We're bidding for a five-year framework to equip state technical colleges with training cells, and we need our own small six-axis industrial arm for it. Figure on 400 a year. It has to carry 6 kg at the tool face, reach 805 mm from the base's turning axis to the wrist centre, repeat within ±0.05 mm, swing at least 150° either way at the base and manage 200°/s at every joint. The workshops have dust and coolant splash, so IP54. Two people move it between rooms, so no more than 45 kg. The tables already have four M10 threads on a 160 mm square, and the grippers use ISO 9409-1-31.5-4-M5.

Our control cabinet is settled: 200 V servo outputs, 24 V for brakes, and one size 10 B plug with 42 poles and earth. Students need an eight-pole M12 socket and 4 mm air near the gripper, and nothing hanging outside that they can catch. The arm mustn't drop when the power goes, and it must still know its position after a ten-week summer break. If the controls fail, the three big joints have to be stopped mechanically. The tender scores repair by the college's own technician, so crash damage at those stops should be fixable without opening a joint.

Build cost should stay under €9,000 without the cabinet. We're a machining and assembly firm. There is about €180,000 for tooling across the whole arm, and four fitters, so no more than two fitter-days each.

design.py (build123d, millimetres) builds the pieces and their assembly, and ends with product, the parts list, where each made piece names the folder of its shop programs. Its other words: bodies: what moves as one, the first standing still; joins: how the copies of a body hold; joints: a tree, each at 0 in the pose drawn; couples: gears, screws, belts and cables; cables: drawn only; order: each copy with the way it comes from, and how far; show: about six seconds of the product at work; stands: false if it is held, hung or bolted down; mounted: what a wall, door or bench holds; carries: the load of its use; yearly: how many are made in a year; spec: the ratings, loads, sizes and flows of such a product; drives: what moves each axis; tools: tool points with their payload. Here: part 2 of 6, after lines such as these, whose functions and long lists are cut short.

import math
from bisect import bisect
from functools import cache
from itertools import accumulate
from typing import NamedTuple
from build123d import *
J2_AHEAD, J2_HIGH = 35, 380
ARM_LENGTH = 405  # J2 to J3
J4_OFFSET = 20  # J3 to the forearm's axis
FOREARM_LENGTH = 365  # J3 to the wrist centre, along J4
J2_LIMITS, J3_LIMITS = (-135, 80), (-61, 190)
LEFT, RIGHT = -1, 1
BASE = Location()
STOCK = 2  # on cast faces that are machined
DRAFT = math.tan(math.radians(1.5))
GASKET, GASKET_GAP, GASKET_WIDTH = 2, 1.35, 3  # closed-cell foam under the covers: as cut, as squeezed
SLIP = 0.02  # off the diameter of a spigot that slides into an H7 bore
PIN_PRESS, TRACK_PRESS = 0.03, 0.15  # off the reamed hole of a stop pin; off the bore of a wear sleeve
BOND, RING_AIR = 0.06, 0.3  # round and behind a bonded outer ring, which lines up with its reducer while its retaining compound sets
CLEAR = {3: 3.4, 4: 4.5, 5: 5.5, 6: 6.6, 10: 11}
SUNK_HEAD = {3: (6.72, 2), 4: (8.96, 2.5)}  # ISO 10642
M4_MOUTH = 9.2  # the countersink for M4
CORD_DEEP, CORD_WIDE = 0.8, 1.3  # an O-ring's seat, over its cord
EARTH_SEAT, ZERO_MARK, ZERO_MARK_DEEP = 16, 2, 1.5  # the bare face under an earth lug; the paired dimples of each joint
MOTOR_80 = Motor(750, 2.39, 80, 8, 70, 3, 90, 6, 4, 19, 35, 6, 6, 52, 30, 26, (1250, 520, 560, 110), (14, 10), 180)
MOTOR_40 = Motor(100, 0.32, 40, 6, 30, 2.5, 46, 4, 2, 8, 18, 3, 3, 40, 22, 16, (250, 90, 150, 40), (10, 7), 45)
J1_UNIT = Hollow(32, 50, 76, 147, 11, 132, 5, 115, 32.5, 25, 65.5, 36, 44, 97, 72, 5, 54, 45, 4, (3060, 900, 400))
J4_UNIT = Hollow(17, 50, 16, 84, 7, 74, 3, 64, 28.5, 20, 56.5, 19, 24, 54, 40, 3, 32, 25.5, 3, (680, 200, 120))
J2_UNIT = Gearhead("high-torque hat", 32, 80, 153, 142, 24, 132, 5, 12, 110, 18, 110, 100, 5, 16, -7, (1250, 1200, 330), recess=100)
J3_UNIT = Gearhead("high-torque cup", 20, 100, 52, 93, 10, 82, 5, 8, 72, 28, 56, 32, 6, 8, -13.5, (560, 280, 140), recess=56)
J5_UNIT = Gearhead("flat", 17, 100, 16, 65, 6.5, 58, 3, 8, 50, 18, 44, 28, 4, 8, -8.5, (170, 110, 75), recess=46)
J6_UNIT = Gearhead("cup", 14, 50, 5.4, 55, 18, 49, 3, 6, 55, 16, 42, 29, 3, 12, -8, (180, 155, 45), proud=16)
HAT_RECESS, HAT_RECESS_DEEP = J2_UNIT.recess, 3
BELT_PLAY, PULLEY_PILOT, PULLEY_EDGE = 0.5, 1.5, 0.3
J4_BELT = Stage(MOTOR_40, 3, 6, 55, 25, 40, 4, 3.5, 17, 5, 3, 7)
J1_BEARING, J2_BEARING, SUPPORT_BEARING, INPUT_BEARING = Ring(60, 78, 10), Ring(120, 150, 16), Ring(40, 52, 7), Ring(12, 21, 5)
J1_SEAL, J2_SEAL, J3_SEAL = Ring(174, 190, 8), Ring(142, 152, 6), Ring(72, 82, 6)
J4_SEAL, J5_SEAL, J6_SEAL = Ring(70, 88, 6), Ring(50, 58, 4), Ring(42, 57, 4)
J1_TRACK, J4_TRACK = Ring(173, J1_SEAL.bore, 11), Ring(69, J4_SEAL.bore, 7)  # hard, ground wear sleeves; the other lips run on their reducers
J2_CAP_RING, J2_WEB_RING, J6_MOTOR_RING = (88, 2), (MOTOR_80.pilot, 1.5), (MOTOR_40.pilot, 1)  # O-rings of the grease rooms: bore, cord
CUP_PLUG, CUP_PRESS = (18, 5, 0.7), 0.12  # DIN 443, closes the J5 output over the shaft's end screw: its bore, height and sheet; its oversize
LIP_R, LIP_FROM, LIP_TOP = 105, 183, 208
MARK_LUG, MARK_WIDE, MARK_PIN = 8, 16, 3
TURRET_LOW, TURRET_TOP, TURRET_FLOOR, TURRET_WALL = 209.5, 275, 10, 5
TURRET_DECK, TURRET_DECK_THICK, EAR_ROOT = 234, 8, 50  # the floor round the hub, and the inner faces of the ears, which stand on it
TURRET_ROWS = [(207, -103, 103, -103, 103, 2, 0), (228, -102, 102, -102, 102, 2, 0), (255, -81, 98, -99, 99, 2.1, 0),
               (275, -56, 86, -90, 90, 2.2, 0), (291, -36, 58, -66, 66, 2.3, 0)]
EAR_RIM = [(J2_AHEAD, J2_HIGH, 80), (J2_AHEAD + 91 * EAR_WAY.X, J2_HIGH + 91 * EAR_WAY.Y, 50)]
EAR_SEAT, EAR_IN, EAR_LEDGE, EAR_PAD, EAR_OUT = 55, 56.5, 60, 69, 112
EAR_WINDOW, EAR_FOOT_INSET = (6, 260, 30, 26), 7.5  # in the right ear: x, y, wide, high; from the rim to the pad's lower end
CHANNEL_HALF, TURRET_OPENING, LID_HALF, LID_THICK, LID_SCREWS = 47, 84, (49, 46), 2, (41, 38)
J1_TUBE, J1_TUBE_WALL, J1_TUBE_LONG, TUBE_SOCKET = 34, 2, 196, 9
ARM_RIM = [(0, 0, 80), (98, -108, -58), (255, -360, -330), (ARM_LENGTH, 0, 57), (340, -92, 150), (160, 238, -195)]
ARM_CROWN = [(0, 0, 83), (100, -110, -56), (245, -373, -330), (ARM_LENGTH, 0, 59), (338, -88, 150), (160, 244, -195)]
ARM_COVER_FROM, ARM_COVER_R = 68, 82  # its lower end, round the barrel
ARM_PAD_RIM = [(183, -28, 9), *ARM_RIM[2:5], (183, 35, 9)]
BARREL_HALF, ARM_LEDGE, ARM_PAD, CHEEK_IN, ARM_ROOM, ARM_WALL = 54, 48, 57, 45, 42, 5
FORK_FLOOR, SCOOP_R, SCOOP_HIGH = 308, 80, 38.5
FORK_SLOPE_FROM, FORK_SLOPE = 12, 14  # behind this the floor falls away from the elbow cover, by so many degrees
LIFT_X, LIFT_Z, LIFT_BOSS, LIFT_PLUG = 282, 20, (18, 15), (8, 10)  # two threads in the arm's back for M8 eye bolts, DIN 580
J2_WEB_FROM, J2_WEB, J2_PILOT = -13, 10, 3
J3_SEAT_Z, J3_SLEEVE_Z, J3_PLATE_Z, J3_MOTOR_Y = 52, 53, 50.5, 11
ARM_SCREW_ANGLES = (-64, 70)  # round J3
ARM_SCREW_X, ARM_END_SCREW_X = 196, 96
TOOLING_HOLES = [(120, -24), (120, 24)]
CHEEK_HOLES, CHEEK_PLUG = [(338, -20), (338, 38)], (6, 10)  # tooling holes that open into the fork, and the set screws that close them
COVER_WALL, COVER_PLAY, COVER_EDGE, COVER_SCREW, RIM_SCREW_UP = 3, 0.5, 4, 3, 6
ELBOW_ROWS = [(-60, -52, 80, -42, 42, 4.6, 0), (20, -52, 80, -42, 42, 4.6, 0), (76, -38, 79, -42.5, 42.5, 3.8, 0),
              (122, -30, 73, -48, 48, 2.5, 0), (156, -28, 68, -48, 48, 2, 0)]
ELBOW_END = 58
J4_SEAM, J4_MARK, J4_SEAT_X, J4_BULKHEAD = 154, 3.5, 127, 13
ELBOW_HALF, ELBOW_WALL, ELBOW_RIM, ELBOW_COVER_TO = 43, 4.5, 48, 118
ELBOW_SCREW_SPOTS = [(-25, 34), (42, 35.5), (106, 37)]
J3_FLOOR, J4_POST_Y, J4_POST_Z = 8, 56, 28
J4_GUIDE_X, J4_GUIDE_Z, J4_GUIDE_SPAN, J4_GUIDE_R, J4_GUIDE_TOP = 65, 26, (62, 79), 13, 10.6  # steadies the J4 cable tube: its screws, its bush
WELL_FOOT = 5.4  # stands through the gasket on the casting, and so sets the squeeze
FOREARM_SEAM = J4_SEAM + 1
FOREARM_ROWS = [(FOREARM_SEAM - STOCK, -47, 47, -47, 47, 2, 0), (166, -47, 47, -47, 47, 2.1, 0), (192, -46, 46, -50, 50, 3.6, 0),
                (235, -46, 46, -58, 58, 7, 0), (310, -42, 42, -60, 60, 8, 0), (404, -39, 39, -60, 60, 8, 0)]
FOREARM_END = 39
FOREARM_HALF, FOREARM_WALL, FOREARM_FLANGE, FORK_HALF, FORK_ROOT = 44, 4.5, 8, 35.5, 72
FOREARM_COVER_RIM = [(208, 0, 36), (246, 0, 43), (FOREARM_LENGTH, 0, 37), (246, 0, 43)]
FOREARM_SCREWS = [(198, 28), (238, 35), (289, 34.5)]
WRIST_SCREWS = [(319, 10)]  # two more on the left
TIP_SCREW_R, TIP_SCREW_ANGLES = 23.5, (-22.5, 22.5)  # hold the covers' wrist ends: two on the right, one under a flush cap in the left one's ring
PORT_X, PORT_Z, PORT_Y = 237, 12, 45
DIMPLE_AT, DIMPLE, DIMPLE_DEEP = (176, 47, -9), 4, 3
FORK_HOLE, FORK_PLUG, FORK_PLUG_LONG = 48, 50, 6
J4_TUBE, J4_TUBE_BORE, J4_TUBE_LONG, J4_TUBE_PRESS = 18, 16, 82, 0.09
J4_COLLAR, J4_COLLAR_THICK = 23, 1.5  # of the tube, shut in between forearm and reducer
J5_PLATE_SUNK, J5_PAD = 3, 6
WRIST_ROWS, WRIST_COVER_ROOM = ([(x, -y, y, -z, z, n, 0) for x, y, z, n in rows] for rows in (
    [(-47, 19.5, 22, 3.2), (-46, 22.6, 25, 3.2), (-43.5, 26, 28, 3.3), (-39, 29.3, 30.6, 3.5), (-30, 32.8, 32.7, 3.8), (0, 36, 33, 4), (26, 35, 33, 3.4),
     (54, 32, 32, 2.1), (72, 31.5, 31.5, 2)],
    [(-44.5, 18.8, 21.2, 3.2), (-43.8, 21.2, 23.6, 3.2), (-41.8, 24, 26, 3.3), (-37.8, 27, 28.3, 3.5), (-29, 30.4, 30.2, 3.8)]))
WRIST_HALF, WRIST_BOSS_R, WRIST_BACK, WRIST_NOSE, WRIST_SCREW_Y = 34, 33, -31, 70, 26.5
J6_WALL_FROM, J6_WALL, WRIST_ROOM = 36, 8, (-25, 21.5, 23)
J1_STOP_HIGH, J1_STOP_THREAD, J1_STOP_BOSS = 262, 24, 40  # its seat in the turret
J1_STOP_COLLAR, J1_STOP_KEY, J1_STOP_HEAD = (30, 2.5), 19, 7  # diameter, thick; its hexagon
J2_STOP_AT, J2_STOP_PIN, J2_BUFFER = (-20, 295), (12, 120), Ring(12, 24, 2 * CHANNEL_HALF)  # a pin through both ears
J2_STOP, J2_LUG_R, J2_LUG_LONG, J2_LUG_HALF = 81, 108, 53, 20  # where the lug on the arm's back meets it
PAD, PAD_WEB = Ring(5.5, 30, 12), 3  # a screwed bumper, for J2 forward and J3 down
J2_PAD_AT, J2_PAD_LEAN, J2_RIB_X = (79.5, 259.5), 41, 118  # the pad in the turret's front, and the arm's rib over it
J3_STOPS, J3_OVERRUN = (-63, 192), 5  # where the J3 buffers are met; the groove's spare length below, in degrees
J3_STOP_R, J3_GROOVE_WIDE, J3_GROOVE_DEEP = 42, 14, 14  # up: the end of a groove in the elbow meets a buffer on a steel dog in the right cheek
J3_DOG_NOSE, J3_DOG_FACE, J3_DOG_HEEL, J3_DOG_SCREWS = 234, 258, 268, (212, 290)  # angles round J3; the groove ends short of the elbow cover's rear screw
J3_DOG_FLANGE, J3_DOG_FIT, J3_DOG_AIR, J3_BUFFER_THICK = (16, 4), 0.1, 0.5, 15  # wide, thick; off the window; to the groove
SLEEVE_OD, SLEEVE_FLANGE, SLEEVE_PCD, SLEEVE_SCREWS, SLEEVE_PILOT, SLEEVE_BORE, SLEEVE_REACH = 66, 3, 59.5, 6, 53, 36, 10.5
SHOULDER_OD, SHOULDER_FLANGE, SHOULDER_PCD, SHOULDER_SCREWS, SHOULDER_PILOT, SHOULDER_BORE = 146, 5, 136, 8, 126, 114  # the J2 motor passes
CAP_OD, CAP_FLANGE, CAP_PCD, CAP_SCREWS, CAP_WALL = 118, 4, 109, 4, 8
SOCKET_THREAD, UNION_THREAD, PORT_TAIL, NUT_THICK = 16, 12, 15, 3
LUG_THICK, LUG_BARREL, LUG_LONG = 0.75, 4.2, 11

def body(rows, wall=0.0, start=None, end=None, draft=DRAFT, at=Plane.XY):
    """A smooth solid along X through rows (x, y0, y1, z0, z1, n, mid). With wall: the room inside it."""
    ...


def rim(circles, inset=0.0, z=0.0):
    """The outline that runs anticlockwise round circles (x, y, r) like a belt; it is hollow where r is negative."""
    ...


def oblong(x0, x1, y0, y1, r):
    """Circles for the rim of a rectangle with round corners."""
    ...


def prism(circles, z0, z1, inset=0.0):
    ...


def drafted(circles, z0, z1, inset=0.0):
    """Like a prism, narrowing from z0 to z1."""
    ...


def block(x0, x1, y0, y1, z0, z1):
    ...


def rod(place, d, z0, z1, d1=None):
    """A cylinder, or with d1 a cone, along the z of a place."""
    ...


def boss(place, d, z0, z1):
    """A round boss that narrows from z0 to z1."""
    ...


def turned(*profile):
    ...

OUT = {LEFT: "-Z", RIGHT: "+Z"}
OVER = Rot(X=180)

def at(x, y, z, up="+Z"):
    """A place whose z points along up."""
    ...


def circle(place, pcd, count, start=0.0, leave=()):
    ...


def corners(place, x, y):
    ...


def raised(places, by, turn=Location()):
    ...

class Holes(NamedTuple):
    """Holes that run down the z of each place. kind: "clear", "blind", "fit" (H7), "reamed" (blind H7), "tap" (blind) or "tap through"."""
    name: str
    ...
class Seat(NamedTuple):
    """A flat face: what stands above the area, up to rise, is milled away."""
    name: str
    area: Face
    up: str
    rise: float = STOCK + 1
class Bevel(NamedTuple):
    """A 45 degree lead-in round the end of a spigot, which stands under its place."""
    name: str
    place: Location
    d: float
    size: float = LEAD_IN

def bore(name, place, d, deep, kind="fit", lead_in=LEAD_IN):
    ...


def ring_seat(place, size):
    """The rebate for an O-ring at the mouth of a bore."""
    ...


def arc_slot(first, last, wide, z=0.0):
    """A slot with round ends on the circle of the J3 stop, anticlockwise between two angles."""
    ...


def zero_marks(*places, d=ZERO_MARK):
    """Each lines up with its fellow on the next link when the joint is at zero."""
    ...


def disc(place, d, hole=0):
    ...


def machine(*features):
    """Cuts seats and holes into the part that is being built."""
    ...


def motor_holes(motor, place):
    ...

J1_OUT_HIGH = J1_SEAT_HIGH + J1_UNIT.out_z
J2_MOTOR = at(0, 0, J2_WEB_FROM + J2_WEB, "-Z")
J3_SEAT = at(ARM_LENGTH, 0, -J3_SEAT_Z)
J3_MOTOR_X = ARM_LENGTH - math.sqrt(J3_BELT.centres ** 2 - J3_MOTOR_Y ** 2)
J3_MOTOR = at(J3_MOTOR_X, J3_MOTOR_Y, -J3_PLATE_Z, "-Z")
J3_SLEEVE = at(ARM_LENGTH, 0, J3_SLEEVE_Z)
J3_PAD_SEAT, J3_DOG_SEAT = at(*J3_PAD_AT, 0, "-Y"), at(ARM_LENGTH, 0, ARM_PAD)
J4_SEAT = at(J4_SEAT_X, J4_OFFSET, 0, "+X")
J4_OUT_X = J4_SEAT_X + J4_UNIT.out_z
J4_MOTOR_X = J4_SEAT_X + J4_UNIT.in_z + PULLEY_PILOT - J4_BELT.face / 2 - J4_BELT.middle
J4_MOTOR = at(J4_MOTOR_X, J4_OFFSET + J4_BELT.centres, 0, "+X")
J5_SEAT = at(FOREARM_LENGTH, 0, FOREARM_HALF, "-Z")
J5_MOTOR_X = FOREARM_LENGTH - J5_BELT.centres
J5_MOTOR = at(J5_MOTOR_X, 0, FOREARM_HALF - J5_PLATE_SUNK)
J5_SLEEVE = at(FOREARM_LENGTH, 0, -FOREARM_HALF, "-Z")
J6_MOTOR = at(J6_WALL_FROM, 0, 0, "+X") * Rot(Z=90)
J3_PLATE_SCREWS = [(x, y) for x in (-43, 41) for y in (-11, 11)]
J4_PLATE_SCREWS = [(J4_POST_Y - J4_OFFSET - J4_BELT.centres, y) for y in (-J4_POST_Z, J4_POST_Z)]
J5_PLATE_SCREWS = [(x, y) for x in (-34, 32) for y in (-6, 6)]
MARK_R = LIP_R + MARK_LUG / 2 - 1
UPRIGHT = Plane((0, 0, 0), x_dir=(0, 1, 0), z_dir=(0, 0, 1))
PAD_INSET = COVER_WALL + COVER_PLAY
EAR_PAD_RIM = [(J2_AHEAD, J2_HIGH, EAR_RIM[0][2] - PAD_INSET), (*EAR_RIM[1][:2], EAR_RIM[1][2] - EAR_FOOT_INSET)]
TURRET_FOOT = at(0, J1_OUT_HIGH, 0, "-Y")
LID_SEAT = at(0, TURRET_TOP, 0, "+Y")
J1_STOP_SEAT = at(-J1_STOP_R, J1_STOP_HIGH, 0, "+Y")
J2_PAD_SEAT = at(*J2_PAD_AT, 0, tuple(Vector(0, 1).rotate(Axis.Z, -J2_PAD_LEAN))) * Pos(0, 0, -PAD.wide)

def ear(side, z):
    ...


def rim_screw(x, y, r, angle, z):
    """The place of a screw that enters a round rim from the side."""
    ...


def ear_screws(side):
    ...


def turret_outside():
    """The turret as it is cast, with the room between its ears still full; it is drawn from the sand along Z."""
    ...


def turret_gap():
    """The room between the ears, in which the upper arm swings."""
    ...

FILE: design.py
@cache
def turret_room():
    """The rooms under and over the turret's floor, and the cable window of the right ear."""
    floor, under, skirt, hub = TURRET_DECK + TURRET_DECK_THICK, J1_OUT_HIGH - TURRET_DECK, J1_SEAL.od / 2 - STOCK, J1_UNIT.out_d / 2
    x, y, wide, high = EAR_WINDOW
    with BuildPart() as room:
        add(body(TURRET_ROWS, TURRET_WALL, draft=0, at=UPRIGHT))
        add(block(-120, 120, floor, TURRET_TOP - 7, -120, 120), mode=Mode.INTERSECT)
        add([prism(EAR_RIM, side * EAR_ROOT, side * EAR_OUT, -TURRET_WALL - 1) for side in (LEFT, RIGHT)], mode=Mode.SUBTRACT)
        add([block(EAR_RIM[1][0], 120, floor, TURRET_TOP, side * EAR_ROOT, side * EAR_OUT) for side in (LEFT, RIGHT)], mode=Mode.SUBTRACT)
        add(J1_STOP_SEAT * prism([(x, 0, J1_STOP_BOSS / 2) for x in (-J1_STOP_BOSS, 0)], TURRET_DECK - J1_STOP_HIGH, TURRET_TOP - J1_STOP_HIGH), mode=Mode.SUBTRACT)
        add([rod(J2_PAD_SEAT, PAD.od + 14, -6, PAD.wide), rod(J2_PAD_SEAT, 14, -16, 0)], mode=Mode.SUBTRACT)
        add(rod(TURRET_FOOT, TURRET_OPENING, -TURRET_FLOOR - 1.5, under - TURRET_DECK_THICK - 1, TURRET_OPENING + 12))
        add(rod(LID_SEAT, TURRET_OPENING, -12, 5))
        add(prism(oblong(x - wide / 2, x + wide / 2, y - high / 2, y + high / 2, 11), EAR_ROOT - 1, EAR_OUT + 20))
        add(rod(TURRET_FOOT, J1_TUBE - 10, 8, -TURRET_FLOOR - 4))
        add(TURRET_FOOT * turned((0, 3.5), (hub, 3.5), (hub + 5, -2), (hub + 13, under), (skirt - 7, under), (skirt - 3, under + 4),
                                 (skirt - 3, 7), (skirt, 8.5), (skirt, 45), (0, 45)))
    return room.part


def ear_cores():
    return [rod(ear(side, 0), d - 2 * STOCK, EAR_IN - 8, EAR_OUT + 20) for side, d in ((LEFT, HAT_RECESS), (RIGHT, SHOULDER_PILOT))]


def ear_faces(side):
    z = side * EAR_LEDGE
    return [Seat("top of the ear's pad", Face(rim(EAR_RIM, -1, side * EAR_PAD)), OUT[side], EAR_OUT - EAR_PAD),
            Seat("ledge of the ear cover", Face(rim(EAR_RIM, -1, z), [rim(EAR_PAD_RIM, 0, z)]), OUT[side], EAR_PAD - EAR_LEDGE)]


TURRET_SCREWS = circle(TURRET_FOOT, J1_UNIT.out_pcd, J1_UNIT.out_screws)
J1_STOP_FACE = Holes("seat of the J1 stop pin", raised([J1_STOP_SEAT], TURRET_TOP + 1 - J1_STOP_HIGH), J1_STOP_COLLAR[0] + 4, TURRET_TOP + 1 - J1_STOP_HIGH)
J1_STOP_HOLE = Holes("J1 stop pin", [J1_STOP_SEAT], J1_STOP_THREAD, J1_STOP_HIGH - TURRET_DECK, "tap through")
J2_PIN_HOLES = {side: Holes("J2 stop pin", [at(*J2_STOP_AT, side * EAR_PAD, OUT[side])], J2_STOP_PIN[0] - PIN_PRESS, EAR_PAD - CHANNEL_HALF + 1, "fit")
                for side in (LEFT, RIGHT)}
J2_PAD_HOLE = Holes("screw of the J2 pad", [J2_PAD_SEAT], 5, 9, "tap")
TURRET_MARK = zero_marks(rim_screw(*EAR_RIM[0], 180, (EAR_IN + EAR_LEDGE) / 2))
LID_HOLES = Holes("lid screws", corners(LID_SEAT, *LID_SCREWS), 3, 9, "tap through")
J2_RING_HOLES = Holes("J2 ring screws", circle(ear(LEFT, EAR_PAD), J2_UNIT.pcd, J2_UNIT.screws), CLEAR[J2_UNIT.screw], EAR_PAD - EAR_SEAT + 2)
CAP_HOLES = Holes("cap screws", circle(ear(LEFT, EAR_PAD), CAP_PCD, CAP_SCREWS, 45), 4, 9, "tap")
SHOULDER_HOLES = Holes("sleeve screws", circle(ear(RIGHT, EAR_PAD), SHOULDER_PCD, SHOULDER_SCREWS, 7.5), 4, EAR_PAD - EAR_IN, "tap through")
TURRET_BELOW = [
    Seat("skirt", disc(at(0, TURRET_LOW, 0, "-Y"), 2 * (LIP_R + MARK_LUG + 3)), "-Y", 4),
    bore("J1 seal seat", at(0, TURRET_LOW, 0, "-Y"), J1_SEAL.od, J1_SEAL.wide + 1),
    Seat("end of the spigot", disc(TURRET_FOOT * Pos(0, 0, PULLEY_PILOT), J1_UNIT.shaft + 16), "-Y"),
    Seat("J1 output face", disc(TURRET_FOOT, J1_UNIT.out_d + 12, J1_UNIT.shaft + 5 - SLIP), "-Y", 4),
    bore("room for the input shaft", TURRET_FOOT * Pos(0, 0, PULLEY_PILOT), J1_UNIT.shaft + 1.4, PULLEY_PILOT + 2, "clear"),
    bore("socket of the cable tube", TURRET_FOOT * Pos(0, 0, -2), J1_TUBE + 0.1, TUBE_SOCKET - 2, "clear"),
    bore("cable way", TURRET_FOOT * Pos(0, 0, -TUBE_SOCKET), J1_TUBE - 2 * J1_TUBE_WALL, 4, "clear"),
    Holes("J1 output screws", TURRET_SCREWS, CLEAR[J1_UNIT.out_screw], TURRET_FLOOR + 2),
    Bevel("spigot", TURRET_FOOT * Pos(0, 0, PULLEY_PILOT), J1_UNIT.shaft + 5 - SLIP, PULLEY_EDGE),
    Holes("zero pin", [at(MARK_R, TURRET_LOW, 0, "-Y")], MARK_PIN, 10)]
TURRET_ABOVE = [Holes("seats of the J1 output screws", raised(TURRET_SCREWS, -TURRET_FLOOR - 2, OVER), 10, 2)]
TURRET_LEFT = [*ear_faces(LEFT), bore("J2 cap seat", ear(LEFT, EAR_PAD), HAT_RECESS, EAR_PAD - EAR_SEAT + 2), J2_RING_HOLES, CAP_HOLES, J2_PIN_HOLES[LEFT]]
J2_RING_SEAT = Seat("J2 ring seat", disc(ear(LEFT, EAR_SEAT), J2_UNIT.od + 6), "+Z", 4)
EAR_CLIP = Holes("harness clip", [at(24, 292, EAR_PAD)], 5, 10, "tap")
TURRET_EARTH = Holes("earth screws", [at(40, 276, EAR_PAD), at(-22, 280, EAR_PAD)], 4, 8, "tap")
TURRET_RIGHT = [*ear_faces(RIGHT), bore("J2 sleeve seat", ear(RIGHT, EAR_PAD), SHOULDER_PILOT, EAR_PAD - EAR_IN), SHOULDER_HOLES, EAR_CLIP, TURRET_EARTH,
                J2_PIN_HOLES[RIGHT]]
EAR_RIM_HOLES = Holes("ear cover screws", raised(ear_screws(LEFT) + ear_screws(RIGHT), -PAD_INSET), COVER_SCREW, 7.5, "tap")


def make_turret():
    with BuildPart() as turret:
        add(turret_outside())
        add(turret_gap(), mode=Mode.SUBTRACT)
        add(turret_room(), mode=Mode.SUBTRACT)
        add(ear_cores(), mode=Mode.SUBTRACT)
        machine(*TURRET_BELOW, *TURRET_ABOVE, *TURRET_LEFT, J2_RING_SEAT, *TURRET_RIGHT, EAR_RIM_HOLES, LID_HOLES, J2_PAD_HOLE, TURRET_MARK,
                J1_STOP_FACE, J1_STOP_HOLE)
    return turret.part


# ================================================================ upper arm
J3_PLATE_RIM = oblong(-51, 49, -30, 30, 6)
ARM_WINDOWS = {LEFT: oblong(J3_MOTOR_X - 36, J3_MOTOR_X + 33, J3_MOTOR_Y - 31, J3_MOTOR_Y + 31, 7),
               RIGHT: oblong(J3_MOTOR_X - 58, J3_MOTOR_X + 33, J3_MOTOR_Y - 31, J3_MOTOR_Y + 31, 20)}


def arm_skin(inset=0.0, half=ARM_LEDGE + STOCK):
    """The arm's bowed body between its side faces, crowned in front and behind."""
    def level(z):
        share = 0.85 * (z / ARM_LEDGE) ** 2 + 0.15 * abs(z) / ARM_LEDGE
        return rim([[a + (b - a) * share for a, b in zip(crown, side)] for crown, side in zip(ARM_CROWN, ARM_RIM)], inset, z)
    right = Solid.make_loft([level(half * k / 2) for k in range(3)])
    return right.fuse(right.mirror(Plane.XY))


def arm_fork(wall=0.0, half=CHEEK_IN):
    """The room between the cheeks, scooped in front and sloped behind for the folded elbow."""
    floor, end, reach = FORK_FLOOR - wall, ARM_LENGTH + 90, 110
    with BuildPart() as fork:
        with BuildSketch():
            Polygon((floor, -reach), (end, -reach), (end, reach), (floor - (reach - FORK_SLOPE_FROM) * math.tan(math.radians(FORK_SLOPE)), reach),
                    (floor, FORK_SLOPE_FROM), align=None)
        gap = extrude(amount=half, both=True, mode=Mode.PRIVATE)
        add(gap if wall else gap.fillet(8, [edge for edge in gap.edges() if edge.center().X < floor + 1 and abs(edge.center().Z) > half - 1]))
        folded = Pos(ARM_LENGTH, 0) * Rot(Z=J3_LIMITS[0] - 90) * at(0, SCOOP_HIGH, 0, "+X")
        add(rod(folded, 2 * (SCOOP_R + wall), 60, 260) & block(150, ARM_LENGTH, -reach, reach, 0.5 - half, half - 0.5))
        if not wall:  # the flat land that the elbow's pad meets
            add(rod(Pos(ARM_LENGTH, 0) * Rot(Z=J3_STOPS[0] - 90) * J3_PAD_SEAT, PAD.od + 2, PAD.wide, PAD.wide + 4), mode=Mode.SUBTRACT)
    return fork.part


def arm_edge(x, y, z):
    """The place on the arm's outline that is nearest to a point outside it, looking out."""
    spot, out = rim(ARM_RIM, 0, z).distance_to_with_closest_points((x, y, z))[1:]
    return at(*spot, tuple(out - spot))


def j2_lug():
    """On the back of the barrel; its face is radial, and meets the rear buffer."""
    pin, root, r = Vector(J2_STOP_AT) - Vector(J2_AHEAD, J2_HIGH), ARM_RIM[0][2] - 6, 5
    turn = math.degrees(math.atan2(pin.Y, pin.X) - math.asin(J2_BUFFER.od / 2 / pin.length)) - 90 - J2_STOP
    outline = [(root, r - J2_LUG_LONG, r), (J2_LUG_R - r, -2 * r, r), (J2_LUG_R - r, -r, r), (root, -r, r)]
    return [Rot(Z=turn) * drafted(outline, 0, side * J2_LUG_HALF) for side in (LEFT, RIGHT)]


# The robot hangs upright from these with J2 at -15 and J3 at -60.
LIFT_HOLES = Holes("eye bolts", raised([arm_edge(LIFT_X - 1, 70, side * LIFT_Z) for side in (LEFT, RIGHT)], 4), LIFT_PLUG[0], LIFT_BOSS[1] + 1, "tap through")


@cache
def arm_outside():
    """The upper arm as it is cast, with its fork still full; it is drawn from the sand along Z."""
    with BuildPart() as arm:
        add(arm_skin())
        add(j2_lug())
        for side in (LEFT, RIGHT):
            add(boss(BASE, 2 * ARM_RIM[0][2] - 1, side * ARM_LEDGE, side * (BARREL_HALF + STOCK)))
            add(drafted(ARM_PAD_RIM, side * ARM_LEDGE, side * ARM_PAD, PAD_INSET - STOCK))
            add(boss(Pos(ARM_END_SCREW_X, 0), 14, side * ARM_LEDGE, side * (ARM_LEDGE + 2 * STOCK)))
    return arm.part


@cache
def arm_room():
    """The arm's inside, the rooms of the J2 reducer and motor, and the side windows."""
    web = J2_WEB_FROM + J2_WEB
    with BuildPart() as room:
        add(arm_skin(ARM_WALL, ARM_ROOM))
        add(arm_fork(ARM_WALL + 1, ARM_LEDGE), mode=Mode.SUBTRACT)
        add([rod(place, LIFT_BOSS[0], 0, -LIFT_BOSS[1]) for place in LIFT_HOLES.places], mode=Mode.SUBTRACT)
        add(arm_edge(J2_RIB_X, -60, 0) * block(-ARM_LEDGE, ARM_LEDGE, -3, 3, -13, ARM_WALL), mode=Mode.SUBTRACT)  # backs the wall that meets the J2 pad
        add(rod(BASE, J2_UNIT.od + 17, -ARM_LEDGE, web - 1), mode=Mode.SUBTRACT)
        add(rod(BASE, J2_UNIT.out_pcd + 16, web - 2, web + 1.5), mode=Mode.SUBTRACT)
        add(rod(BASE, J2_BEARING.od + 16, BARREL_HALF - J2_BEARING.wide - 4, ARM_LEDGE), mode=Mode.SUBTRACT)
        add(rod(BASE, J2_BEARING.od - 6 - 2 * STOCK, 20, BARREL_HALF + 30))
        add(rod(BASE, MOTOR_80.pilot - 2 * STOCK, J2_WEB_FROM - 8, 5))
        ring, pilot = J2_UNIT.od / 2 + 1.5 - STOCK, J2_WEB_FROM - J2_PILOT
        add(turned((0, pilot), (J2_UNIT.out_d / 2 + 5, pilot), (J2_UNIT.out_d / 2 + 9, pilot + 5), (ring - 3, pilot + 5), (ring + 3, pilot),
                   (ring + 3, pilot - 9), (ring, pilot - 13), (ring, -BARREL_HALF - 30), (0, -BARREL_HALF - 30)))
        for side in (LEFT, RIGHT):
            add(prism(ARM_WINDOWS[side], side * (ARM_ROOM - 3), side * (ARM_PAD + 28)))
        add(prism(oblong(J3_MOTOR_X - 41, J3_MOTOR_X, J3_MOTOR_Y - 7, J3_MOTOR_Y + 7, 3), 3 - ARM_ROOM, -ARM_PAD - 28))  # for the J3 motor's plug
    return room.part


def cheek_cores():
    return [rod(at(ARM_LENGTH, 0, 0, OUT[side]), d - 2 * STOCK, CHEEK_IN - 4, ARM_PAD + 28) for side, d in ((LEFT, J3_UNIT.body), (RIGHT, SLEEVE_PILOT))]


def arm_cover_plan(inset=0.0, z=0.0):
    """The outline of an arm cover: the arm's own, cut off round the barrel."""
    ends = [Face(Wire.make_circle(ARM_COVER_R + inset, Plane.XY.offset(z))), Face(rim(oblong(-100, ARM_COVER_FROM + inset, -100, 100, 5), 0, z))]
    return (Face(rim(ARM_RIM, inset, z)) - ends).face()


def arm_screws(side):
    """Two round J3, and one in each edge further down."""
    z = side * (ARM_LEDGE + RIM_SCREW_UP)
    return [*(rim_screw(*ARM_RIM[3], angle, z) for angle in ARM_SCREW_ANGLES), *(arm_edge(ARM_SCREW_X, y, z) for y in (-60, 60))]


def arm_faces(side):
    z = side * ARM_LEDGE
    return [Seat("side of the barrel", disc(at(0, 0, side * BARREL_HALF), 2 * ARM_RIM[0][2] + 2), OUT[side]),
            Seat("ledge of the arm cover", Face(arm_cover_plan(-2, z).outer_wire(), [arm_cover_plan(PAD_INSET, z).outer_wire()]), OUT[side], ARM_PAD - ARM_LEDGE + 1),
            Seat("pad of the cover's end screw", disc(at(ARM_END_SCREW_X, 0, side * (ARM_LEDGE + STOCK)), 16), OUT[side])]


J2_OUT_SCREWS = circle(at(0, 0, J2_WEB_FROM + J2_WEB), J2_UNIT.out_pcd, J2_UNIT.out_screws, leave=range(2, 16, 4))
J3_FLANGE_HOLES = Holes("J3 reducer screws", circle(J3_SEAT * OVER, J3_UNIT.pcd, J3_UNIT.screws), J3_UNIT.screw, J3_SEAT_Z - CHEEK_IN, "tap through")
J3_PLATE_HOLES = Holes("J3 motor plate screws", [J3_MOTOR * Pos(x, y) for x, y in J3_PLATE_SCREWS], 4, 10, "tap through")
J3_SLEEVE_HOLES = Holes("J3 sleeve screws", circle(J3_SLEEVE, SLEEVE_PCD, SLEEVE_SCREWS, 30), 3, J3_SLEEVE_Z - CHEEK_IN, "tap through")
ARM_END_HOLES = {side: Holes("cover end screw", [at(ARM_END_SCREW_X, 0, side * (ARM_LEDGE + STOCK), OUT[side])], COVER_SCREW, 8, "tap through") for side in (LEFT, RIGHT)}
ARM_CLIP_HOLE = Holes("harness clip", [at(300, 22, ARM_PAD)], 5, 8, "tap")
ARM_EARTH = Holes("earth screws", [at(x, y, ARM_PAD - 1) for x, y in ((318, -22), (358, 30))], 4, 7, "tap")
J3_DOG_SPOTS = [Rot(Z=angle) * Pos(J3_STOP_R, 0) for angle in J3_DOG_SCREWS]
J3_DOG_HOLES = Holes("J3 stop screws", [J3_DOG_SEAT * spot for spot in J3_DOG_SPOTS], 5, ARM_PAD - CHEEK_IN, "tap through")
J3_DOG_WINDOW = Seat("window of the J3 stop", Pos(ARM_LENGTH, 0) * arc_slot(J3_DOG_NOSE, J3_DOG_HEEL, J3_GROOVE_WIDE, CHEEK_IN - 1), "+Z", ARM_PAD - CHEEK_IN + 2)
ARM_MARKS = zero_marks(rim_screw(0, 0, ARM_RIM[0][2] - 0.5, 90, BARREL_HALF - 2), rim_screw(*ARM_RIM[3], 85, (CHEEK_IN + ARM_LEDGE) / 2))
J2_WEB_FACES = [J2_MOTOR * OVER, at(0, 0, J2_WEB_FROM, "-Z")]
ARM_LEFT = [
    *arm_faces(LEFT),
    bore("J2 seal seat", at(0, 0, -BARREL_HALF, "-Z"), J2_SEAL.od, J2_SEAL.wide + 0.5),
    bore("room for the J2 ring", at(0, 0, J2_SEAL.wide + 0.5 - BARREL_HALF, "-Z"), J2_UNIT.od + 3, 21, "clear"),
    bore("J2 spline seat", at(0, 0, J2_WEB_FROM - J2_PILOT, "-Z"), J2_UNIT.out_d, J2_PILOT),
    ring_seat(J2_WEB_FACES[1], J2_WEB_RING),
    bore("room for the J3 flange", at(ARM_LENGTH, 0, -ARM_PAD, "-Z"), J3_UNIT.od + 1, ARM_PAD - J3_SEAT_Z, "clear"),
    bore("J3 reducer seat", J3_SEAT * OVER, J3_UNIT.body, J3_SEAT_Z - CHEEK_IN),
    Seat("seat of the J3 motor plate", J3_MOTOR * Face(rim(oblong(-54, 52, -31, 31, 6.5))), "-Z", ARM_PAD - J3_PLATE_Z),
    J3_FLANGE_HOLES, J3_PLATE_HOLES, ARM_END_HOLES[LEFT]]
ARM_RIGHT = [
    *arm_faces(RIGHT),
    bore("J2 bearing seat", at(0, 0, BARREL_HALF), J2_BEARING.od + BOND, J2_BEARING.wide + 0.5 + RING_AIR),
    bore("bearing shoulder", at(0, 0, BARREL_HALF - J2_BEARING.wide - 0.5), J2_BEARING.od - 6, 4, "clear"),
    Seat("J2 motor face", disc(J2_MOTOR, J2_UNIT.out_pcd + 17), "+Z"),
    ring_seat(J2_WEB_FACES[0], J2_WEB_RING),
    bore("J2 motor pilot", J2_WEB_FACES[0] * Pos(0, 0, -CORD_DEEP * J2_WEB_RING[1]), MOTOR_80.pilot, J2_WEB - 1, lead_in=PULLEY_EDGE),
    bore("room for the J3 sleeve", at(ARM_LENGTH, 0, ARM_PAD), SLEEVE_OD + 2, ARM_PAD - J3_SLEEVE_Z, "clear"),
    bore("J3 sleeve seat", J3_SLEEVE, SLEEVE_PILOT, J3_SLEEVE_Z - CHEEK_IN),
    Holes("seats of the earth lugs", raised(ARM_EARTH.places, 1), 2 * LUG_LONG + 2, 1),
    J3_SLEEVE_HOLES, ARM_END_HOLES[RIGHT], ARM_CLIP_HOLE, ARM_EARTH, J3_DOG_HOLES]
J2_MOTOR_HOLES = Holes("J2 motor screws", raised(motor_holes(MOTOR_80, J2_MOTOR), 0, OVER), MOTOR_80.screw, J2_WEB, "tap through")
J2_OUT_HOLES = Holes("J2 spline screws", J2_OUT_SCREWS, CLEAR[J2_UNIT.out_screw], J2_WEB)
ARM_TOOLING = Holes("tooling holes", [at(x, y, ARM_PAD) for x, y in TOOLING_HOLES], CLEAR[5], 2 * ARM_PAD)
CHEEK_TOOLING = Holes("tooling holes of the cheeks", [at(x, y, side * ARM_PAD, OUT[side]) for side in (LEFT, RIGHT) for x, y in CHEEK_HOLES], CHEEK_PLUG[0],
                      ARM_PAD - CHEEK_IN, "tap through")
ARM_RIM_HOLES = Holes("arm cover screws", raised(arm_screws(LEFT) + arm_screws(RIGHT), -PAD_INSET), COVER_SCREW, 7.5, "tap")


def make_upper_arm():
    with BuildPart() as arm:
        add(arm_outside())
        add(arm_fork(), mode=Mode.SUBTRACT)
        add(arm_room(), mode=Mode.SUBTRACT)
        add(cheek_cores(), mode=Mode.SUBTRACT)
        machine(*ARM_LEFT, *ARM_RIGHT, J3_DOG_WINDOW, J2_MOTOR_HOLES, J2_OUT_HOLES, ARM_RIM_HOLES, ARM_TOOLING, CHEEK_TOOLING, LIFT_HOLES, ARM_MARKS)
    return arm.part


# ================================================================ elbow housing
J3_OUT_Z = J3_UNIT.out_z - J3_SEAT_Z
J4_POST_X = J4_MOTOR_X + J4_BELT.plate
J4_NOSE = at(J4_SEAM, J4_OFFSET, 0, "+X")

ELBOW_SCREWS = [at(x, ELBOW_RIM, side * z, "+Y") for x, z in ELBOW_SCREW_SPOTS for side in (LEFT, RIGHT)]
ELBOW_EARTH = Holes("earth screws", [at(70, -28, side * 9, "+Y") for side in (LEFT, RIGHT)], 4, 6, "tap")
ELBOW_CLIP_HOLE = Holes("harness clip", [at(-7, -38, -5, "+Y")], 5, 7, "tap")  # behind the J4 motor, where a driver reaches it
J4_GUIDE_HOLES = Holes("screws of the tube guide", [at(J4_GUIDE_X, J4_OFFSET, side * J4_GUIDE_Z, "+Y") for side in (LEFT, RIGHT)], 4, 8, "tap")
J3_PAD_FACE = Holes("seat of the J3 pad", raised([J3_PAD_SEAT], PAD.wide), PAD.od + 5, PAD.wide)  # with room for it to bulge
J3_PAD_HOLE = Holes("screw of the J3 pad", [J3_PAD_SEAT], 5, 10, "tap through")
J3_GROOVE_ENDS = (J3_DOG_NOSE + 90 - J3_STOPS[1] + math.degrees(J3_DOG_AIR / J3_STOP_R), J3_DOG_HEEL + 90 - J3_STOPS[0] + J3_OVERRUN)
J3_STOP_BOSS = 2 * J3_STOP_R + J3_GROOVE_WIDE + 9


@cache
def elbow_skin(wall=0.0):
    return body(ELBOW_ROWS, wall, start=ELBOW_END)


@cache
def elbow_outside():
    """The elbow housing as it is cast, with its top still closed; it is drawn from the sand along Z."""
    with BuildPart() as elbow:
        add(elbow_skin())
        for side, d in ((LEFT, J3_SEAL.od + 10), (RIGHT, J3_STOP_BOSS)):
            add(boss(BASE, d + 2, 0, side * (ELBOW_HALF + STOCK)))
        floor, wide = ELBOW_HALF - J3_GROOVE_DEEP + STOCK, J3_GROOVE_WIDE - 2 * STOCK  # the groove of the J3 stop is cast in
        loft([arc_slot(*J3_GROOVE_ENDS, wide - 1, floor), arc_slot(*J3_GROOVE_ENDS, wide, ELBOW_HALF + STOCK)], ruled=True, mode=Mode.SUBTRACT)
    return elbow.part


@cache
def elbow_room():
    """The elbow's inside, open to the top, the nose and both sides."""
    bulkhead, top = J4_SEAT_X - J4_BULKHEAD, ELBOW_RIM + STOCK
    with BuildPart() as room:
        add(elbow_skin(ELBOW_WALL))
        add(block(-80, bulkhead, -70, ELBOW_RIM + 4, -60, 60), mode=Mode.INTERSECT)
        add(rod(BASE, J3_SEAL.od + 4, J3_OUT_Z + J3_FLOOR - 3, -ELBOW_HALF), mode=Mode.SUBTRACT)
        add(prism(oblong(12, 50, 32, top, 4), J3_OUT_Z + 1, 0))  # for the J4 motor's plug
        add(rod(BASE, J3_UNIT.out_d + 4, J3_OUT_Z + J3_FLOOR + 1.5, J3_OUT_Z), mode=Mode.SUBTRACT)
        hub, under, flank = ELBOW_HALF - SUPPORT_BEARING.wide - 4, ELBOW_HALF - J3_GROOVE_DEEP - 4, J3_STOP_BOSS / 2 + 2  # round the groove of the J3 stop
        add(turned((0, hub), (SUPPORT_BEARING.od / 2, hub), (J3_STOP_R - J3_GROOVE_WIDE / 2 - 3, under), (flank - 3, under), (flank, under + 3), (flank, ELBOW_HALF),
                   (0, ELBOW_HALF)), mode=Mode.SUBTRACT)
        add([rod(place, 12, 1.5, -11) for place in ELBOW_EARTH.places + ELBOW_CLIP_HOLE.places], mode=Mode.SUBTRACT)
        add([prism(oblong(J4_GUIDE_X - 6, J4_GUIDE_X + 6, J4_OFFSET - 14, J4_OFFSET + 1.5, 3), side * (J4_GUIDE_Z - 6), side * ELBOW_HALF)
             for side in (LEFT, RIGHT)], mode=Mode.SUBTRACT)
        add([rod(J3_PAD_SEAT, J3_PAD_FACE.d + 8, -6, PAD.wide), rod(J3_PAD_SEAT, 12, -J3_PAD_HOLE.deep, 0)], mode=Mode.SUBTRACT)
        add([place * prism(oblong(-6, 6, -8 + 3 * way, 8 + 3 * way, 5), -16, 6) for place in ELBOW_SCREWS
             for way in [-math.copysign(1, place.position.Z)]], mode=Mode.SUBTRACT)
        add(block(-80, ELBOW_COVER_TO - STOCK, top, 110, -60, 60))
        add([prism(oblong(J4_POST_X - STOCK, J4_POST_X + 11, ELBOW_RIM - 14, J4_POST_Y + 5.5, 3), side * (J4_POST_Z - 6), side * (J4_POST_Z + 5))
             for side in (LEFT, RIGHT)], mode=Mode.SUBTRACT)
        add([prism(oblong(J4_POST_X - STOCK, J4_POST_X + 11, ELBOW_RIM - 14, top - 0.5, 3), side * J4_POST_Z, side * (ELBOW_HALF - 2))
             for side in (LEFT, RIGHT)], mode=Mode.SUBTRACT)
        add(rod(J4_SEAT, J4_UNIT.body - 2 * STOCK, -J4_BULKHEAD - 4, 4))
        add(rod(J4_SEAT, J4_UNIT.od + 1 - 2 * STOCK, STOCK, 60))
        add(rod(BASE, SUPPORT_BEARING.od - 4 - 2 * STOCK, 20, ELBOW_HALF + 28))
        add(rod(BASE, J3_UNIT.body + 3 - 2 * STOCK, J3_OUT_Z - 2 - 1.5, -ELBOW_HALF - 28))
    return room.part


def elbow_rim_area():
    """The cover's seat, round the two posts of the motor plate."""
    plan = at(0, ELBOW_RIM, 0, "+Y")
    posts = [plan * rim(oblong(J4_POST_X, J4_POST_X + 10, z - 5.5, z + 4.5, 1) if z > 0 else oblong(J4_POST_X, J4_POST_X + 10, z - 4.5, z + 5.5, 1))
             for z in (-J4_POST_Z, J4_POST_Z)]
    return Face(plan * rim(oblong(-75, ELBOW_COVER_TO, -62, 62, 6)), posts)


J4_FLANGE_HOLES = Holes("J4 reducer screws", circle(J4_SEAT, J4_UNIT.pcd, J4_UNIT.screws), J4_UNIT.screw, 6.5, "tap")
J4_PLATE_HOLES = Holes("J4 motor plate screws", [J4_MOTOR * Pos(x, y, J4_BELT.plate) * OVER for x, y in J4_PLATE_SCREWS], 4, 10, "tap through")
J3_OUT_SCREWS = circle(at(0, 0, J3_OUT_Z + J3_FLOOR), J3_UNIT.out_pcd, J3_UNIT.out_screws, 22.5)
ELBOW_COVER_HOLES = Holes("cover screws", ELBOW_SCREWS, COVER_SCREW, 7, "tap")
ELBOW_LEFT = [
    Seat("left face", disc(at(0, 0, -ELBOW_HALF), J3_SEAL.od + 16), "-Z"),
    bore("J3 seal seat", at(0, 0, -ELBOW_HALF, "-Z"), J3_SEAL.od, J3_SEAL.wide + 0.5),
    bore("room for the J3 reducer", at(0, 0, J3_SEAL.wide + 0.5 - ELBOW_HALF, "-Z"), J3_UNIT.body + 3, ELBOW_HALF + J3_OUT_Z - 2 - J3_SEAL.wide - 0.5, "clear"),
    bore("J3 output seat", at(0, 0, J3_OUT_Z - 2, "-Z"), J3_UNIT.out_d, 2),
    Holes("J3 output screws", raised(J3_OUT_SCREWS, -J3_FLOOR, OVER), CLEAR[J3_UNIT.out_screw], J3_FLOOR + 2),
    bore("room for the end screw", at(0, 0, J3_OUT_Z, "-Z"), INPUT_BEARING.od - 3, J3_FLOOR - 3, "clear")]  # blind: it closes the grease room
ELBOW_RIGHT = [
    Seat("right face", disc(at(0, 0, ELBOW_HALF), J3_STOP_BOSS + 6), "+Z"),
    Seat("groove of the J3 stop", arc_slot(*J3_GROOVE_ENDS, J3_GROOVE_WIDE, ELBOW_HALF - J3_GROOVE_DEEP), "+Z", J3_GROOVE_DEEP),
    bore("J3 bearing seat", at(0, 0, ELBOW_HALF), SUPPORT_BEARING.od + BOND, SUPPORT_BEARING.wide + 0.5 + RING_AIR),
    bore("bearing shoulder", at(0, 0, ELBOW_HALF - SUPPORT_BEARING.wide - 0.5), SUPPORT_BEARING.od - 4, 4, "clear"),
    Seat("seat of the J3 output screws", disc(at(0, 0, J3_OUT_Z + J3_FLOOR), J3_UNIT.out_pcd + 11), "+Z")]
ELBOW_PADS = [Holes(name, raised(holes.places, STOCK), d, STOCK) for name, holes, d in (
    ("seats of the earth lugs", ELBOW_EARTH, EARTH_SEAT), ("seat of the clip", ELBOW_CLIP_HOLE, EARTH_SEAT), ("seats of the tube guide", J4_GUIDE_HOLES, 18))]
ELBOW_ABOVE = [Seat("seat of the cover", elbow_rim_area(), "+Y", 32), ELBOW_COVER_HOLES, ELBOW_EARTH, ELBOW_CLIP_HOLE, J4_GUIDE_HOLES]
ELBOW_FRONT = [
    Seat("nose", disc(J4_NOSE, 104), "+X"),
    bore("J4 seal seat", J4_NOSE, J4_SEAL.od, J4_SEAL.wide),
    bore("room for the J4 flange", J4_NOSE, J4_UNIT.od + 1, J4_SEAM - J4_SEAT_X, "clear"),
    bore("J4 reducer seat", J4_SEAT, J4_UNIT.body, J4_BULKHEAD + 1),
    J4_FLANGE_HOLES]


ELBOW_MARK = zero_marks(at(J4_SEAM - J4_MARK, J4_OFFSET, ELBOW_ROWS[-1][3], "-Z"), d=J4_MARK)
J3_MARK = zero_marks(rim_screw(0, 0, ELBOW_END - 1, 175, ELBOW_HALF - 5))


def make_elbow_housing():
    with BuildPart() as elbow:
        add(elbow_outside())
        add(elbow_room(), mode=Mode.SUBTRACT)
        machine(*ELBOW_LEFT, *ELBOW_RIGHT, *ELBOW_PADS, *ELBOW_ABOVE, *ELBOW_FRONT, J4_PLATE_HOLES, J3_PAD_FACE, J3_PAD_HOLE, ELBOW_MARK, J3_MARK)
    return elbow.part


# ================================================================ forearm
FORK_APEX = FOREARM_LENGTH - FORK_ROOT
FOREARM_FOOT = at(J4_OUT_X, 0, 0, "-X")
J5_PLATE_RIM = oblong(-42, 40, -21, 21, 4)
FOREARM_WINDOWS = {RIGHT: oblong(J5_MOTOR_X - 28, J5_MOTOR_X + 23, -23, 23, 6), LEFT: oblong(J5_MOTOR_X - 74, J5_MOTOR_X + 23, -21, 21, 8)}
FOREARM_ROOM = FOREARM_HALF - FOREARM_WALL - 1


def forearm_screws(side, spots=FOREARM_SCREWS):
    return [at(x, way * y, side * FOREARM_HALF, OUT[side]) for x, y in spots for way in (1, -1)]


def forearm_fork(wall=0.0):
    """The wrist's room: a slot with a round root."""
    slot = [(FORK_APEX + FORK_HALF, 0, FORK_HALF), (FOREARM_LENGTH + 30, 0, FORK_HALF)]
    return Plane.XZ * prism(slot, -70, 70, -wall)


def forearm_spigot():
    return FOREARM_FOOT * turned((0, 5), (J4_SEAL.bore / 2 + STOCK, 2), (J4_SEAL.bore / 2 + STOCK, -10), (0, -10))


@cache
def forearm_outside():
    """The forearm as it is cast, but for its spigot, with its fork still full; it is drawn from the sand along Z."""
    with BuildPart() as forearm:
        add(body(FOREARM_ROWS, end=FOREARM_END))
        add([block(FOREARM_SEAM + 14, 420, -60, 60, side * (FOREARM_HALF + STOCK), side * 70) for side in (LEFT, RIGHT)], mode=Mode.SUBTRACT)
    return forearm.part


@cache
def forearm_room():
    """The forearm's inside and its side windows."""
    pad = FOREARM_HALF - J5_PLATE_SUNK - J5_PAD
    with BuildPart() as room:
        add(body(FOREARM_ROWS[:5], FOREARM_WALL))
        add(block(J4_OUT_X + FOREARM_FLANGE + 5, FORK_APEX - FORK_PLUG_LONG - 1, -60, 60, -FOREARM_ROOM, FOREARM_ROOM), mode=Mode.INTERSECT)
        add(prism(oblong(J5_MOTOR_X - 48, J5_MOTOR_X - 14, -27, 27, 6), pad, FOREARM_HALF), mode=Mode.SUBTRACT)
        for side in (LEFT, RIGHT):
            add([rod(place, 9, -11, 0) for place in forearm_screws(side)], mode=Mode.SUBTRACT)
            add(prism(FOREARM_WINDOWS[side], side * (pad - 1), side * (FOREARM_HALF + 26)))
        add(Plane.XZ * prism(oblong(PORT_X - 13, PORT_X + 13, -PORT_Z - 12, PORT_Z + 12, 12), 9 - PORT_Y, -PORT_Y), mode=Mode.SUBTRACT)
    return room.part


def fork_cores():
    return [rod(at(FOREARM_LENGTH, 0, 0, OUT[side]), d - 2 * STOCK, FORK_HALF - 4, FOREARM_HALF + 26) for side, d in ((LEFT, SLEEVE_PILOT), (RIGHT, J5_UNIT.body))]


def forearm_side(side):
    x0 = FOREARM_COVER_RIM[0][0] - FOREARM_COVER_RIM[0][2] - 6
    return [Seat("seat of the cover", Face(rim(oblong(x0, FOREARM_LENGTH + 48, -56, 56, 6), 0, side * FOREARM_HALF)), OUT[side], 6),
            Holes("cover screws", forearm_screws(side, FOREARM_SCREWS + WRIST_SCREWS * (side == LEFT)), COVER_SCREW, 7, "tap")]


J4_OUT_SCREWS = circle(FOREARM_FOOT, J4_UNIT.out_pcd, J4_UNIT.out_screws)
J5_FLANGE_HOLES = Holes("J5 reducer screws", circle(J5_SEAT * OVER, J5_UNIT.pcd, J5_UNIT.screws), J5_UNIT.screw, FOREARM_HALF - FORK_HALF, "tap through")
J5_PLATE_HOLES = Holes("J5 motor plate screws", [J5_MOTOR * Pos(x, y) for x, y in J5_PLATE_SCREWS], 4, 8, "tap")
J5_SLEEVE_HOLES = Holes("J5 sleeve screws", circle(J5_SLEEVE, SLEEVE_PCD, SLEEVE_SCREWS, 30), 3, FOREARM_HALF - FORK_HALF, "tap through")
SOCKET_PORT, AIR_PORT = (at(PORT_X, PORT_Y, side * PORT_Z, "+Y") for side in (RIGHT, LEFT))
WRIST_CLIP_HOLE = Holes("harness clip", [at(299, 11.5, -FOREARM_HALF, "-Z")], 4, 7, "tap")
FOREARM_EARTH = Holes("earth screws", [at(x, y, -FOREARM_HALF, "-Z") for x, y in ((299, -16), (258, 28))], 4, 7, "tap through")
TIP_SPOTS = [Rot(Z=angle) * Pos(J5_UNIT.pcd / 2, 0) for angle in TIP_SCREW_ANGLES]  # between the J5 reducer's screws
TIP_HOLES = Holes("screws of the cover's end", [J5_SEAT * OVER * spot for spot in TIP_SPOTS], COVER_SCREW, FOREARM_HALF - FORK_HALF, "tap through")
FOREARM_POST = Holes("clip post", [at(200, 13.5, FOREARM_HALF)], 5, FOREARM_HALF - FOREARM_ROOM, "tap through")
J5_PLATE_SEAT = Seat("seat of the J5 motor plate", J5_MOTOR * Face(rim(oblong(-45, 43, -22, 22, 4.5))), "+Z", J5_PLATE_SUNK)
FOREARM_LEFT = [*forearm_side(LEFT), bore("J5 sleeve seat", J5_SLEEVE, SLEEVE_PILOT, FOREARM_HALF - FORK_HALF), J5_SLEEVE_HOLES, WRIST_CLIP_HOLE, FOREARM_EARTH]
FOREARM_RIGHT = [*forearm_side(RIGHT), bore("J5 reducer seat", J5_SEAT * OVER, J5_UNIT.body, FOREARM_HALF - FORK_HALF), J5_FLANGE_HOLES, TIP_HOLES,
                 J5_PLATE_HOLES, FOREARM_POST]
J4_COLLAR_SEAT = 2 + J4_COLLAR_THICK
FOREARM_REAR = [
    Seat("end of the spigot", disc(FOREARM_FOOT * Pos(0, 0, PULLEY_PILOT), J4_SEAL.bore + 10), "-X", 5),
    Seat("J4 output face", disc(FOREARM_FOOT, J4_SEAL.bore + 10, J4_UNIT.shaft + 5 - SLIP), "-X"),
    Seat("wear sleeve seat", disc(at(FOREARM_SEAM, 0, 0, "-X"), J4_SEAL.bore + 30, J4_TRACK.bore), "-X", FOREARM_SEAM - J4_OUT_X),
    Bevel("wear sleeve seat", FOREARM_FOOT, J4_TRACK.bore, 1),
    Bevel("spigot", FOREARM_FOOT * Pos(0, 0, PULLEY_PILOT), J4_UNIT.shaft + 5 - SLIP, PULLEY_EDGE),
    bore("room for the input shaft", FOREARM_FOOT * Pos(0, 0, PULLEY_PILOT), J4_UNIT.shaft + 1.4, PULLEY_PILOT + J4_COLLAR_SEAT, "clear"),
    bore("seat of the cable tube", FOREARM_FOOT * Pos(0, 0, -J4_COLLAR_SEAT), J4_TUBE, FOREARM_FLANGE + 4),
    Holes("J4 output screws", J4_OUT_SCREWS, CLEAR[J4_UNIT.out_screw], FOREARM_FLANGE + 1)]
FOREARM_FRONT = [
    Holes("way to the J4 output screws", [at(FORK_APEX + 14, 0, 0, "+X")], FORK_HOLE, FORK_APEX + 14 - J4_OUT_X - FOREARM_FLANGE),
    Holes("seat of the fork plug", [at(FORK_APEX + 14, 0, 0, "+X")], FORK_PLUG, 14 + FORK_PLUG_LONG / 2)]
FOREARM_ABOVE = [
    Seat("seat of the user ports", at(PORT_X, PORT_Y, 0, "+Y") * Face(rim([(0, -PORT_Z, 11.5), (0, PORT_Z, 11.5)])), "+Y"),
    Holes("user socket", [SOCKET_PORT], SOCKET_THREAD, 10, "tap through"), Holes("air union", [AIR_PORT], UNION_THREAD, 10, "tap through")]
FOREARM_MARK = zero_marks(at(FOREARM_SEAM + J4_MARK, 0, FOREARM_ROWS[0][3], "-Z"), d=J4_MARK)
J5_MARK = zero_marks(at(FOREARM_ROWS[-1][0] - 0.5, 0, FORK_HALF + 2.5, "+X"))
FOREARM_DIMPLE = Holes("dimple", [at(*DIMPLE_AT, "+Y")], DIMPLE, DIMPLE_DEEP, "blind")


def make_forearm():
    with BuildPart() as forearm:
        add([forearm_outside(), forearm_spigot()])
        add(forearm_fork(), mode=Mode.SUBTRACT)
        add(forearm_room(), mode=Mode.SUBTRACT)
        add(fork_cores(), mode=Mode.SUBTRACT)
        machine(*FOREARM_LEFT, *FOREARM_RIGHT, J5_PLATE_SEAT, *FOREARM_REAR, *FOREARM_FRONT, *FOREARM_ABOVE, FOREARM_MARK, J5_MARK, FOREARM_DIMPLE)
    return forearm.part


# ================================================================ wrist housing
J5_OUT_Z = FOREARM_HALF - J5_UNIT.out_z
J5_OUT_FLOOR = 4
WRIST_COVER_SCREWS = [at(WRIST_BACK, way * WRIST_SCREW_Y, 0, "-X") for way in (1, -1)]


@cache
def wrist_skin():
    return body(WRIST_ROWS)


@cache
def wrist_outside():
    """The wrist housing as it is cast; it is drawn from the sand along Z."""
    with BuildPart() as wrist:
        add(wrist_skin())
        add([boss(BASE, 2 * WRIST_BOSS_R - 1, side * 18, side * (WRIST_HALF + STOCK)) for side in (LEFT, RIGHT)])
        add(block(WRIST_BACK - STOCK, -60, -50, 50, -50, 50), mode=Mode.SUBTRACT)
    return wrist.part


@cache
def wrist_room():
    """The rooms of the J6 motor and reducer."""
    z0, z1, y = WRIST_ROOM
    with BuildPart() as room:
        add(Plane.YZ * prism(oblong(-y, y, z0, z1, 6), WRIST_BACK - 26, J6_WALL_FROM - 1.5))
        add(rod(J6_MOTOR, MOTOR_40.pilot - 2 * STOCK, -3, J6_WALL + 3))
        add(rod(J6_MOTOR, J6_UNIT.od - 2 * STOCK, J6_WALL + STOCK, 62))
        add(rod(BASE, SUPPORT_BEARING.od - 4 - 2 * STOCK, -10, -WRIST_HALF - 26))
    return room.part


J5_OUT_SCREWS = circle(at(0, 0, J5_OUT_Z - J5_OUT_FLOOR, "-Z"), J5_UNIT.out_pcd, J5_UNIT.out_screws, 22.5)
J6_FLANGE_HOLES = Holes("J6 reducer screws", circle(J6_MOTOR * Pos(0, 0, J6_WALL), J6_UNIT.pcd, J6_UNIT.screws, 45), J6_UNIT.screw, J6_WALL, "tap through")
J6_MOTOR_HOLES = Holes("J6 motor screws", motor_holes(MOTOR_40, J6_MOTOR * Pos(0, 0, J6_WALL)), MOTOR_40.screw, J6_WALL, "tap through")
WRIST_COVER_HOLES = Holes("cover screws", WRIST_COVER_SCREWS, COVER_SCREW, 7, "tap")
WRIST_EARTH = Holes("earth screw", [at(WRIST_BACK, -6, 25.2, "-X")], 4, 6, "tap")
WRIST_MARKS = zero_marks(at(42, 0, 32.5), at(63, 0, 31.7))  # J5, J6
WRIST_LEFT = [
    Seat("left face", disc(at(0, 0, -WRIST_HALF), 2 * WRIST_BOSS_R + 6), "-Z"),
    bore("J5 bearing seat", at(0, 0, -WRIST_HALF, "-Z"), SUPPORT_BEARING.od + BOND, SUPPORT_BEARING.wide + 0.5 + RING_AIR),
    bore("bearing shoulder", at(0, 0, SUPPORT_BEARING.wide + 0.5 - WRIST_HALF, "-Z"), SUPPORT_BEARING.od - 6, 9, "clear"),
    bore("room for the J5 output screws", at(0, 0, WRIST_ROOM[1] - 1, "-Z"), J5_UNIT.out_pcd + 12, J5_OUT_Z - J5_OUT_FLOOR - WRIST_ROOM[1] + 1, "clear"),
    Holes("J5 output screws", J5_OUT_SCREWS, CLEAR[J5_UNIT.out_screw], J5_OUT_FLOOR, mouth=M4_MOUTH)]
WRIST_RIGHT = [
    Seat("right face", disc(at(0, 0, WRIST_HALF), 2 * WRIST_BOSS_R + 6), "+Z"),
    bore("J5 seal seat", at(0, 0, WRIST_HALF), J5_SEAL.od, J5_SEAL.wide),
    bore("room for the J5 reducer", at(0, 0, WRIST_HALF), J5_UNIT.body + 2, WRIST_HALF - J5_OUT_Z - 2, "clear"),
    bore("J5 output seat", at(0, 0, J5_OUT_Z + 2), J5_UNIT.out_d, 2),
    Holes("seat of the cup plug", [at(0, 0, J5_OUT_Z)], CUP_PLUG[0], J5_OUT_FLOOR + 1, "fit")]
WRIST_FRONT = [
    Seat("nose", disc(at(WRIST_NOSE, 0, 0, "+X"), 70), "+X"),
    bore("J6 seal seat", at(WRIST_NOSE, 0, 0, "+X"), J6_SEAL.od, J6_SEAL.wide),
    bore("J6 reducer seat", at(WRIST_NOSE - J6_SEAL.wide, 0, 0, "+X"), J6_UNIT.od, WRIST_NOSE - J6_SEAL.wide - J6_WALL_FROM - J6_WALL, lead_in=PULLEY_EDGE),
    bore("J6 motor pilot", J6_MOTOR * Pos(0, 0, J6_WALL), MOTOR_40.pilot, J6_WALL + 2),
    J6_FLANGE_HOLES, J6_MOTOR_HOLES]
WRIST_REAR = [
    Seat("seat of the cover", Plane.YZ.offset(WRIST_BACK) * Face(rim(oblong(-42, 42, -42, 42, 6))), "-X"),
    Seat("J6 motor face", Plane.YZ.offset(J6_WALL_FROM) * Face(rim(oblong(-22, 22, -22, 21.2, 6.2))), "-X"),
    ring_seat(J6_MOTOR * OVER, J6_MOTOR_RING),
    WRIST_COVER_HOLES, WRIST_EARTH]


def make_wrist_housing():
    with BuildPart() as wrist:
        add(wrist_outside())
        add(wrist_room(), mode=Mode.SUBTRACT)
        machine(*WRIST_LEFT, *WRIST_RIGHT, *WRIST_FRONT, *WRIST_REAR, WRIST_MARKS)
    return wrist.part


# ================================================================ covers, moulded
SUNK_MOUTH, SCREW_SUNK = 6.9, 0.35  # the countersink for M3, and how far under the rim it starts
SUNK_UNDER = (SUNK_MOUTH - SUNK_HEAD[3][0]) / 2
EAR_COVER_Z, ARM_COVER_Z, FOREARM_COVER_Z = EAR_LEDGE + GASKET_GAP, ARM_LEDGE + GASKET_GAP, FOREARM_HALF + GASKET_GAP
ELBOW_COVER_Y, WRIST_COVER_X = ELBOW_RIM + GASKET_GAP, WRIST_BACK - GASKET_GAP


def sunk_holes(places, deep=COVER_WALL + 1):
    return Holes("screw holes", places, CLEAR[COVER_SCREW], deep, mouth=SUNK_MOUTH)


def well_feet(seats):
    return [boss(place, WELL_FOOT + 2 * DRAFT * (GASKET_GAP + 1), GASKET_GAP + 1, 0) for place in seats]
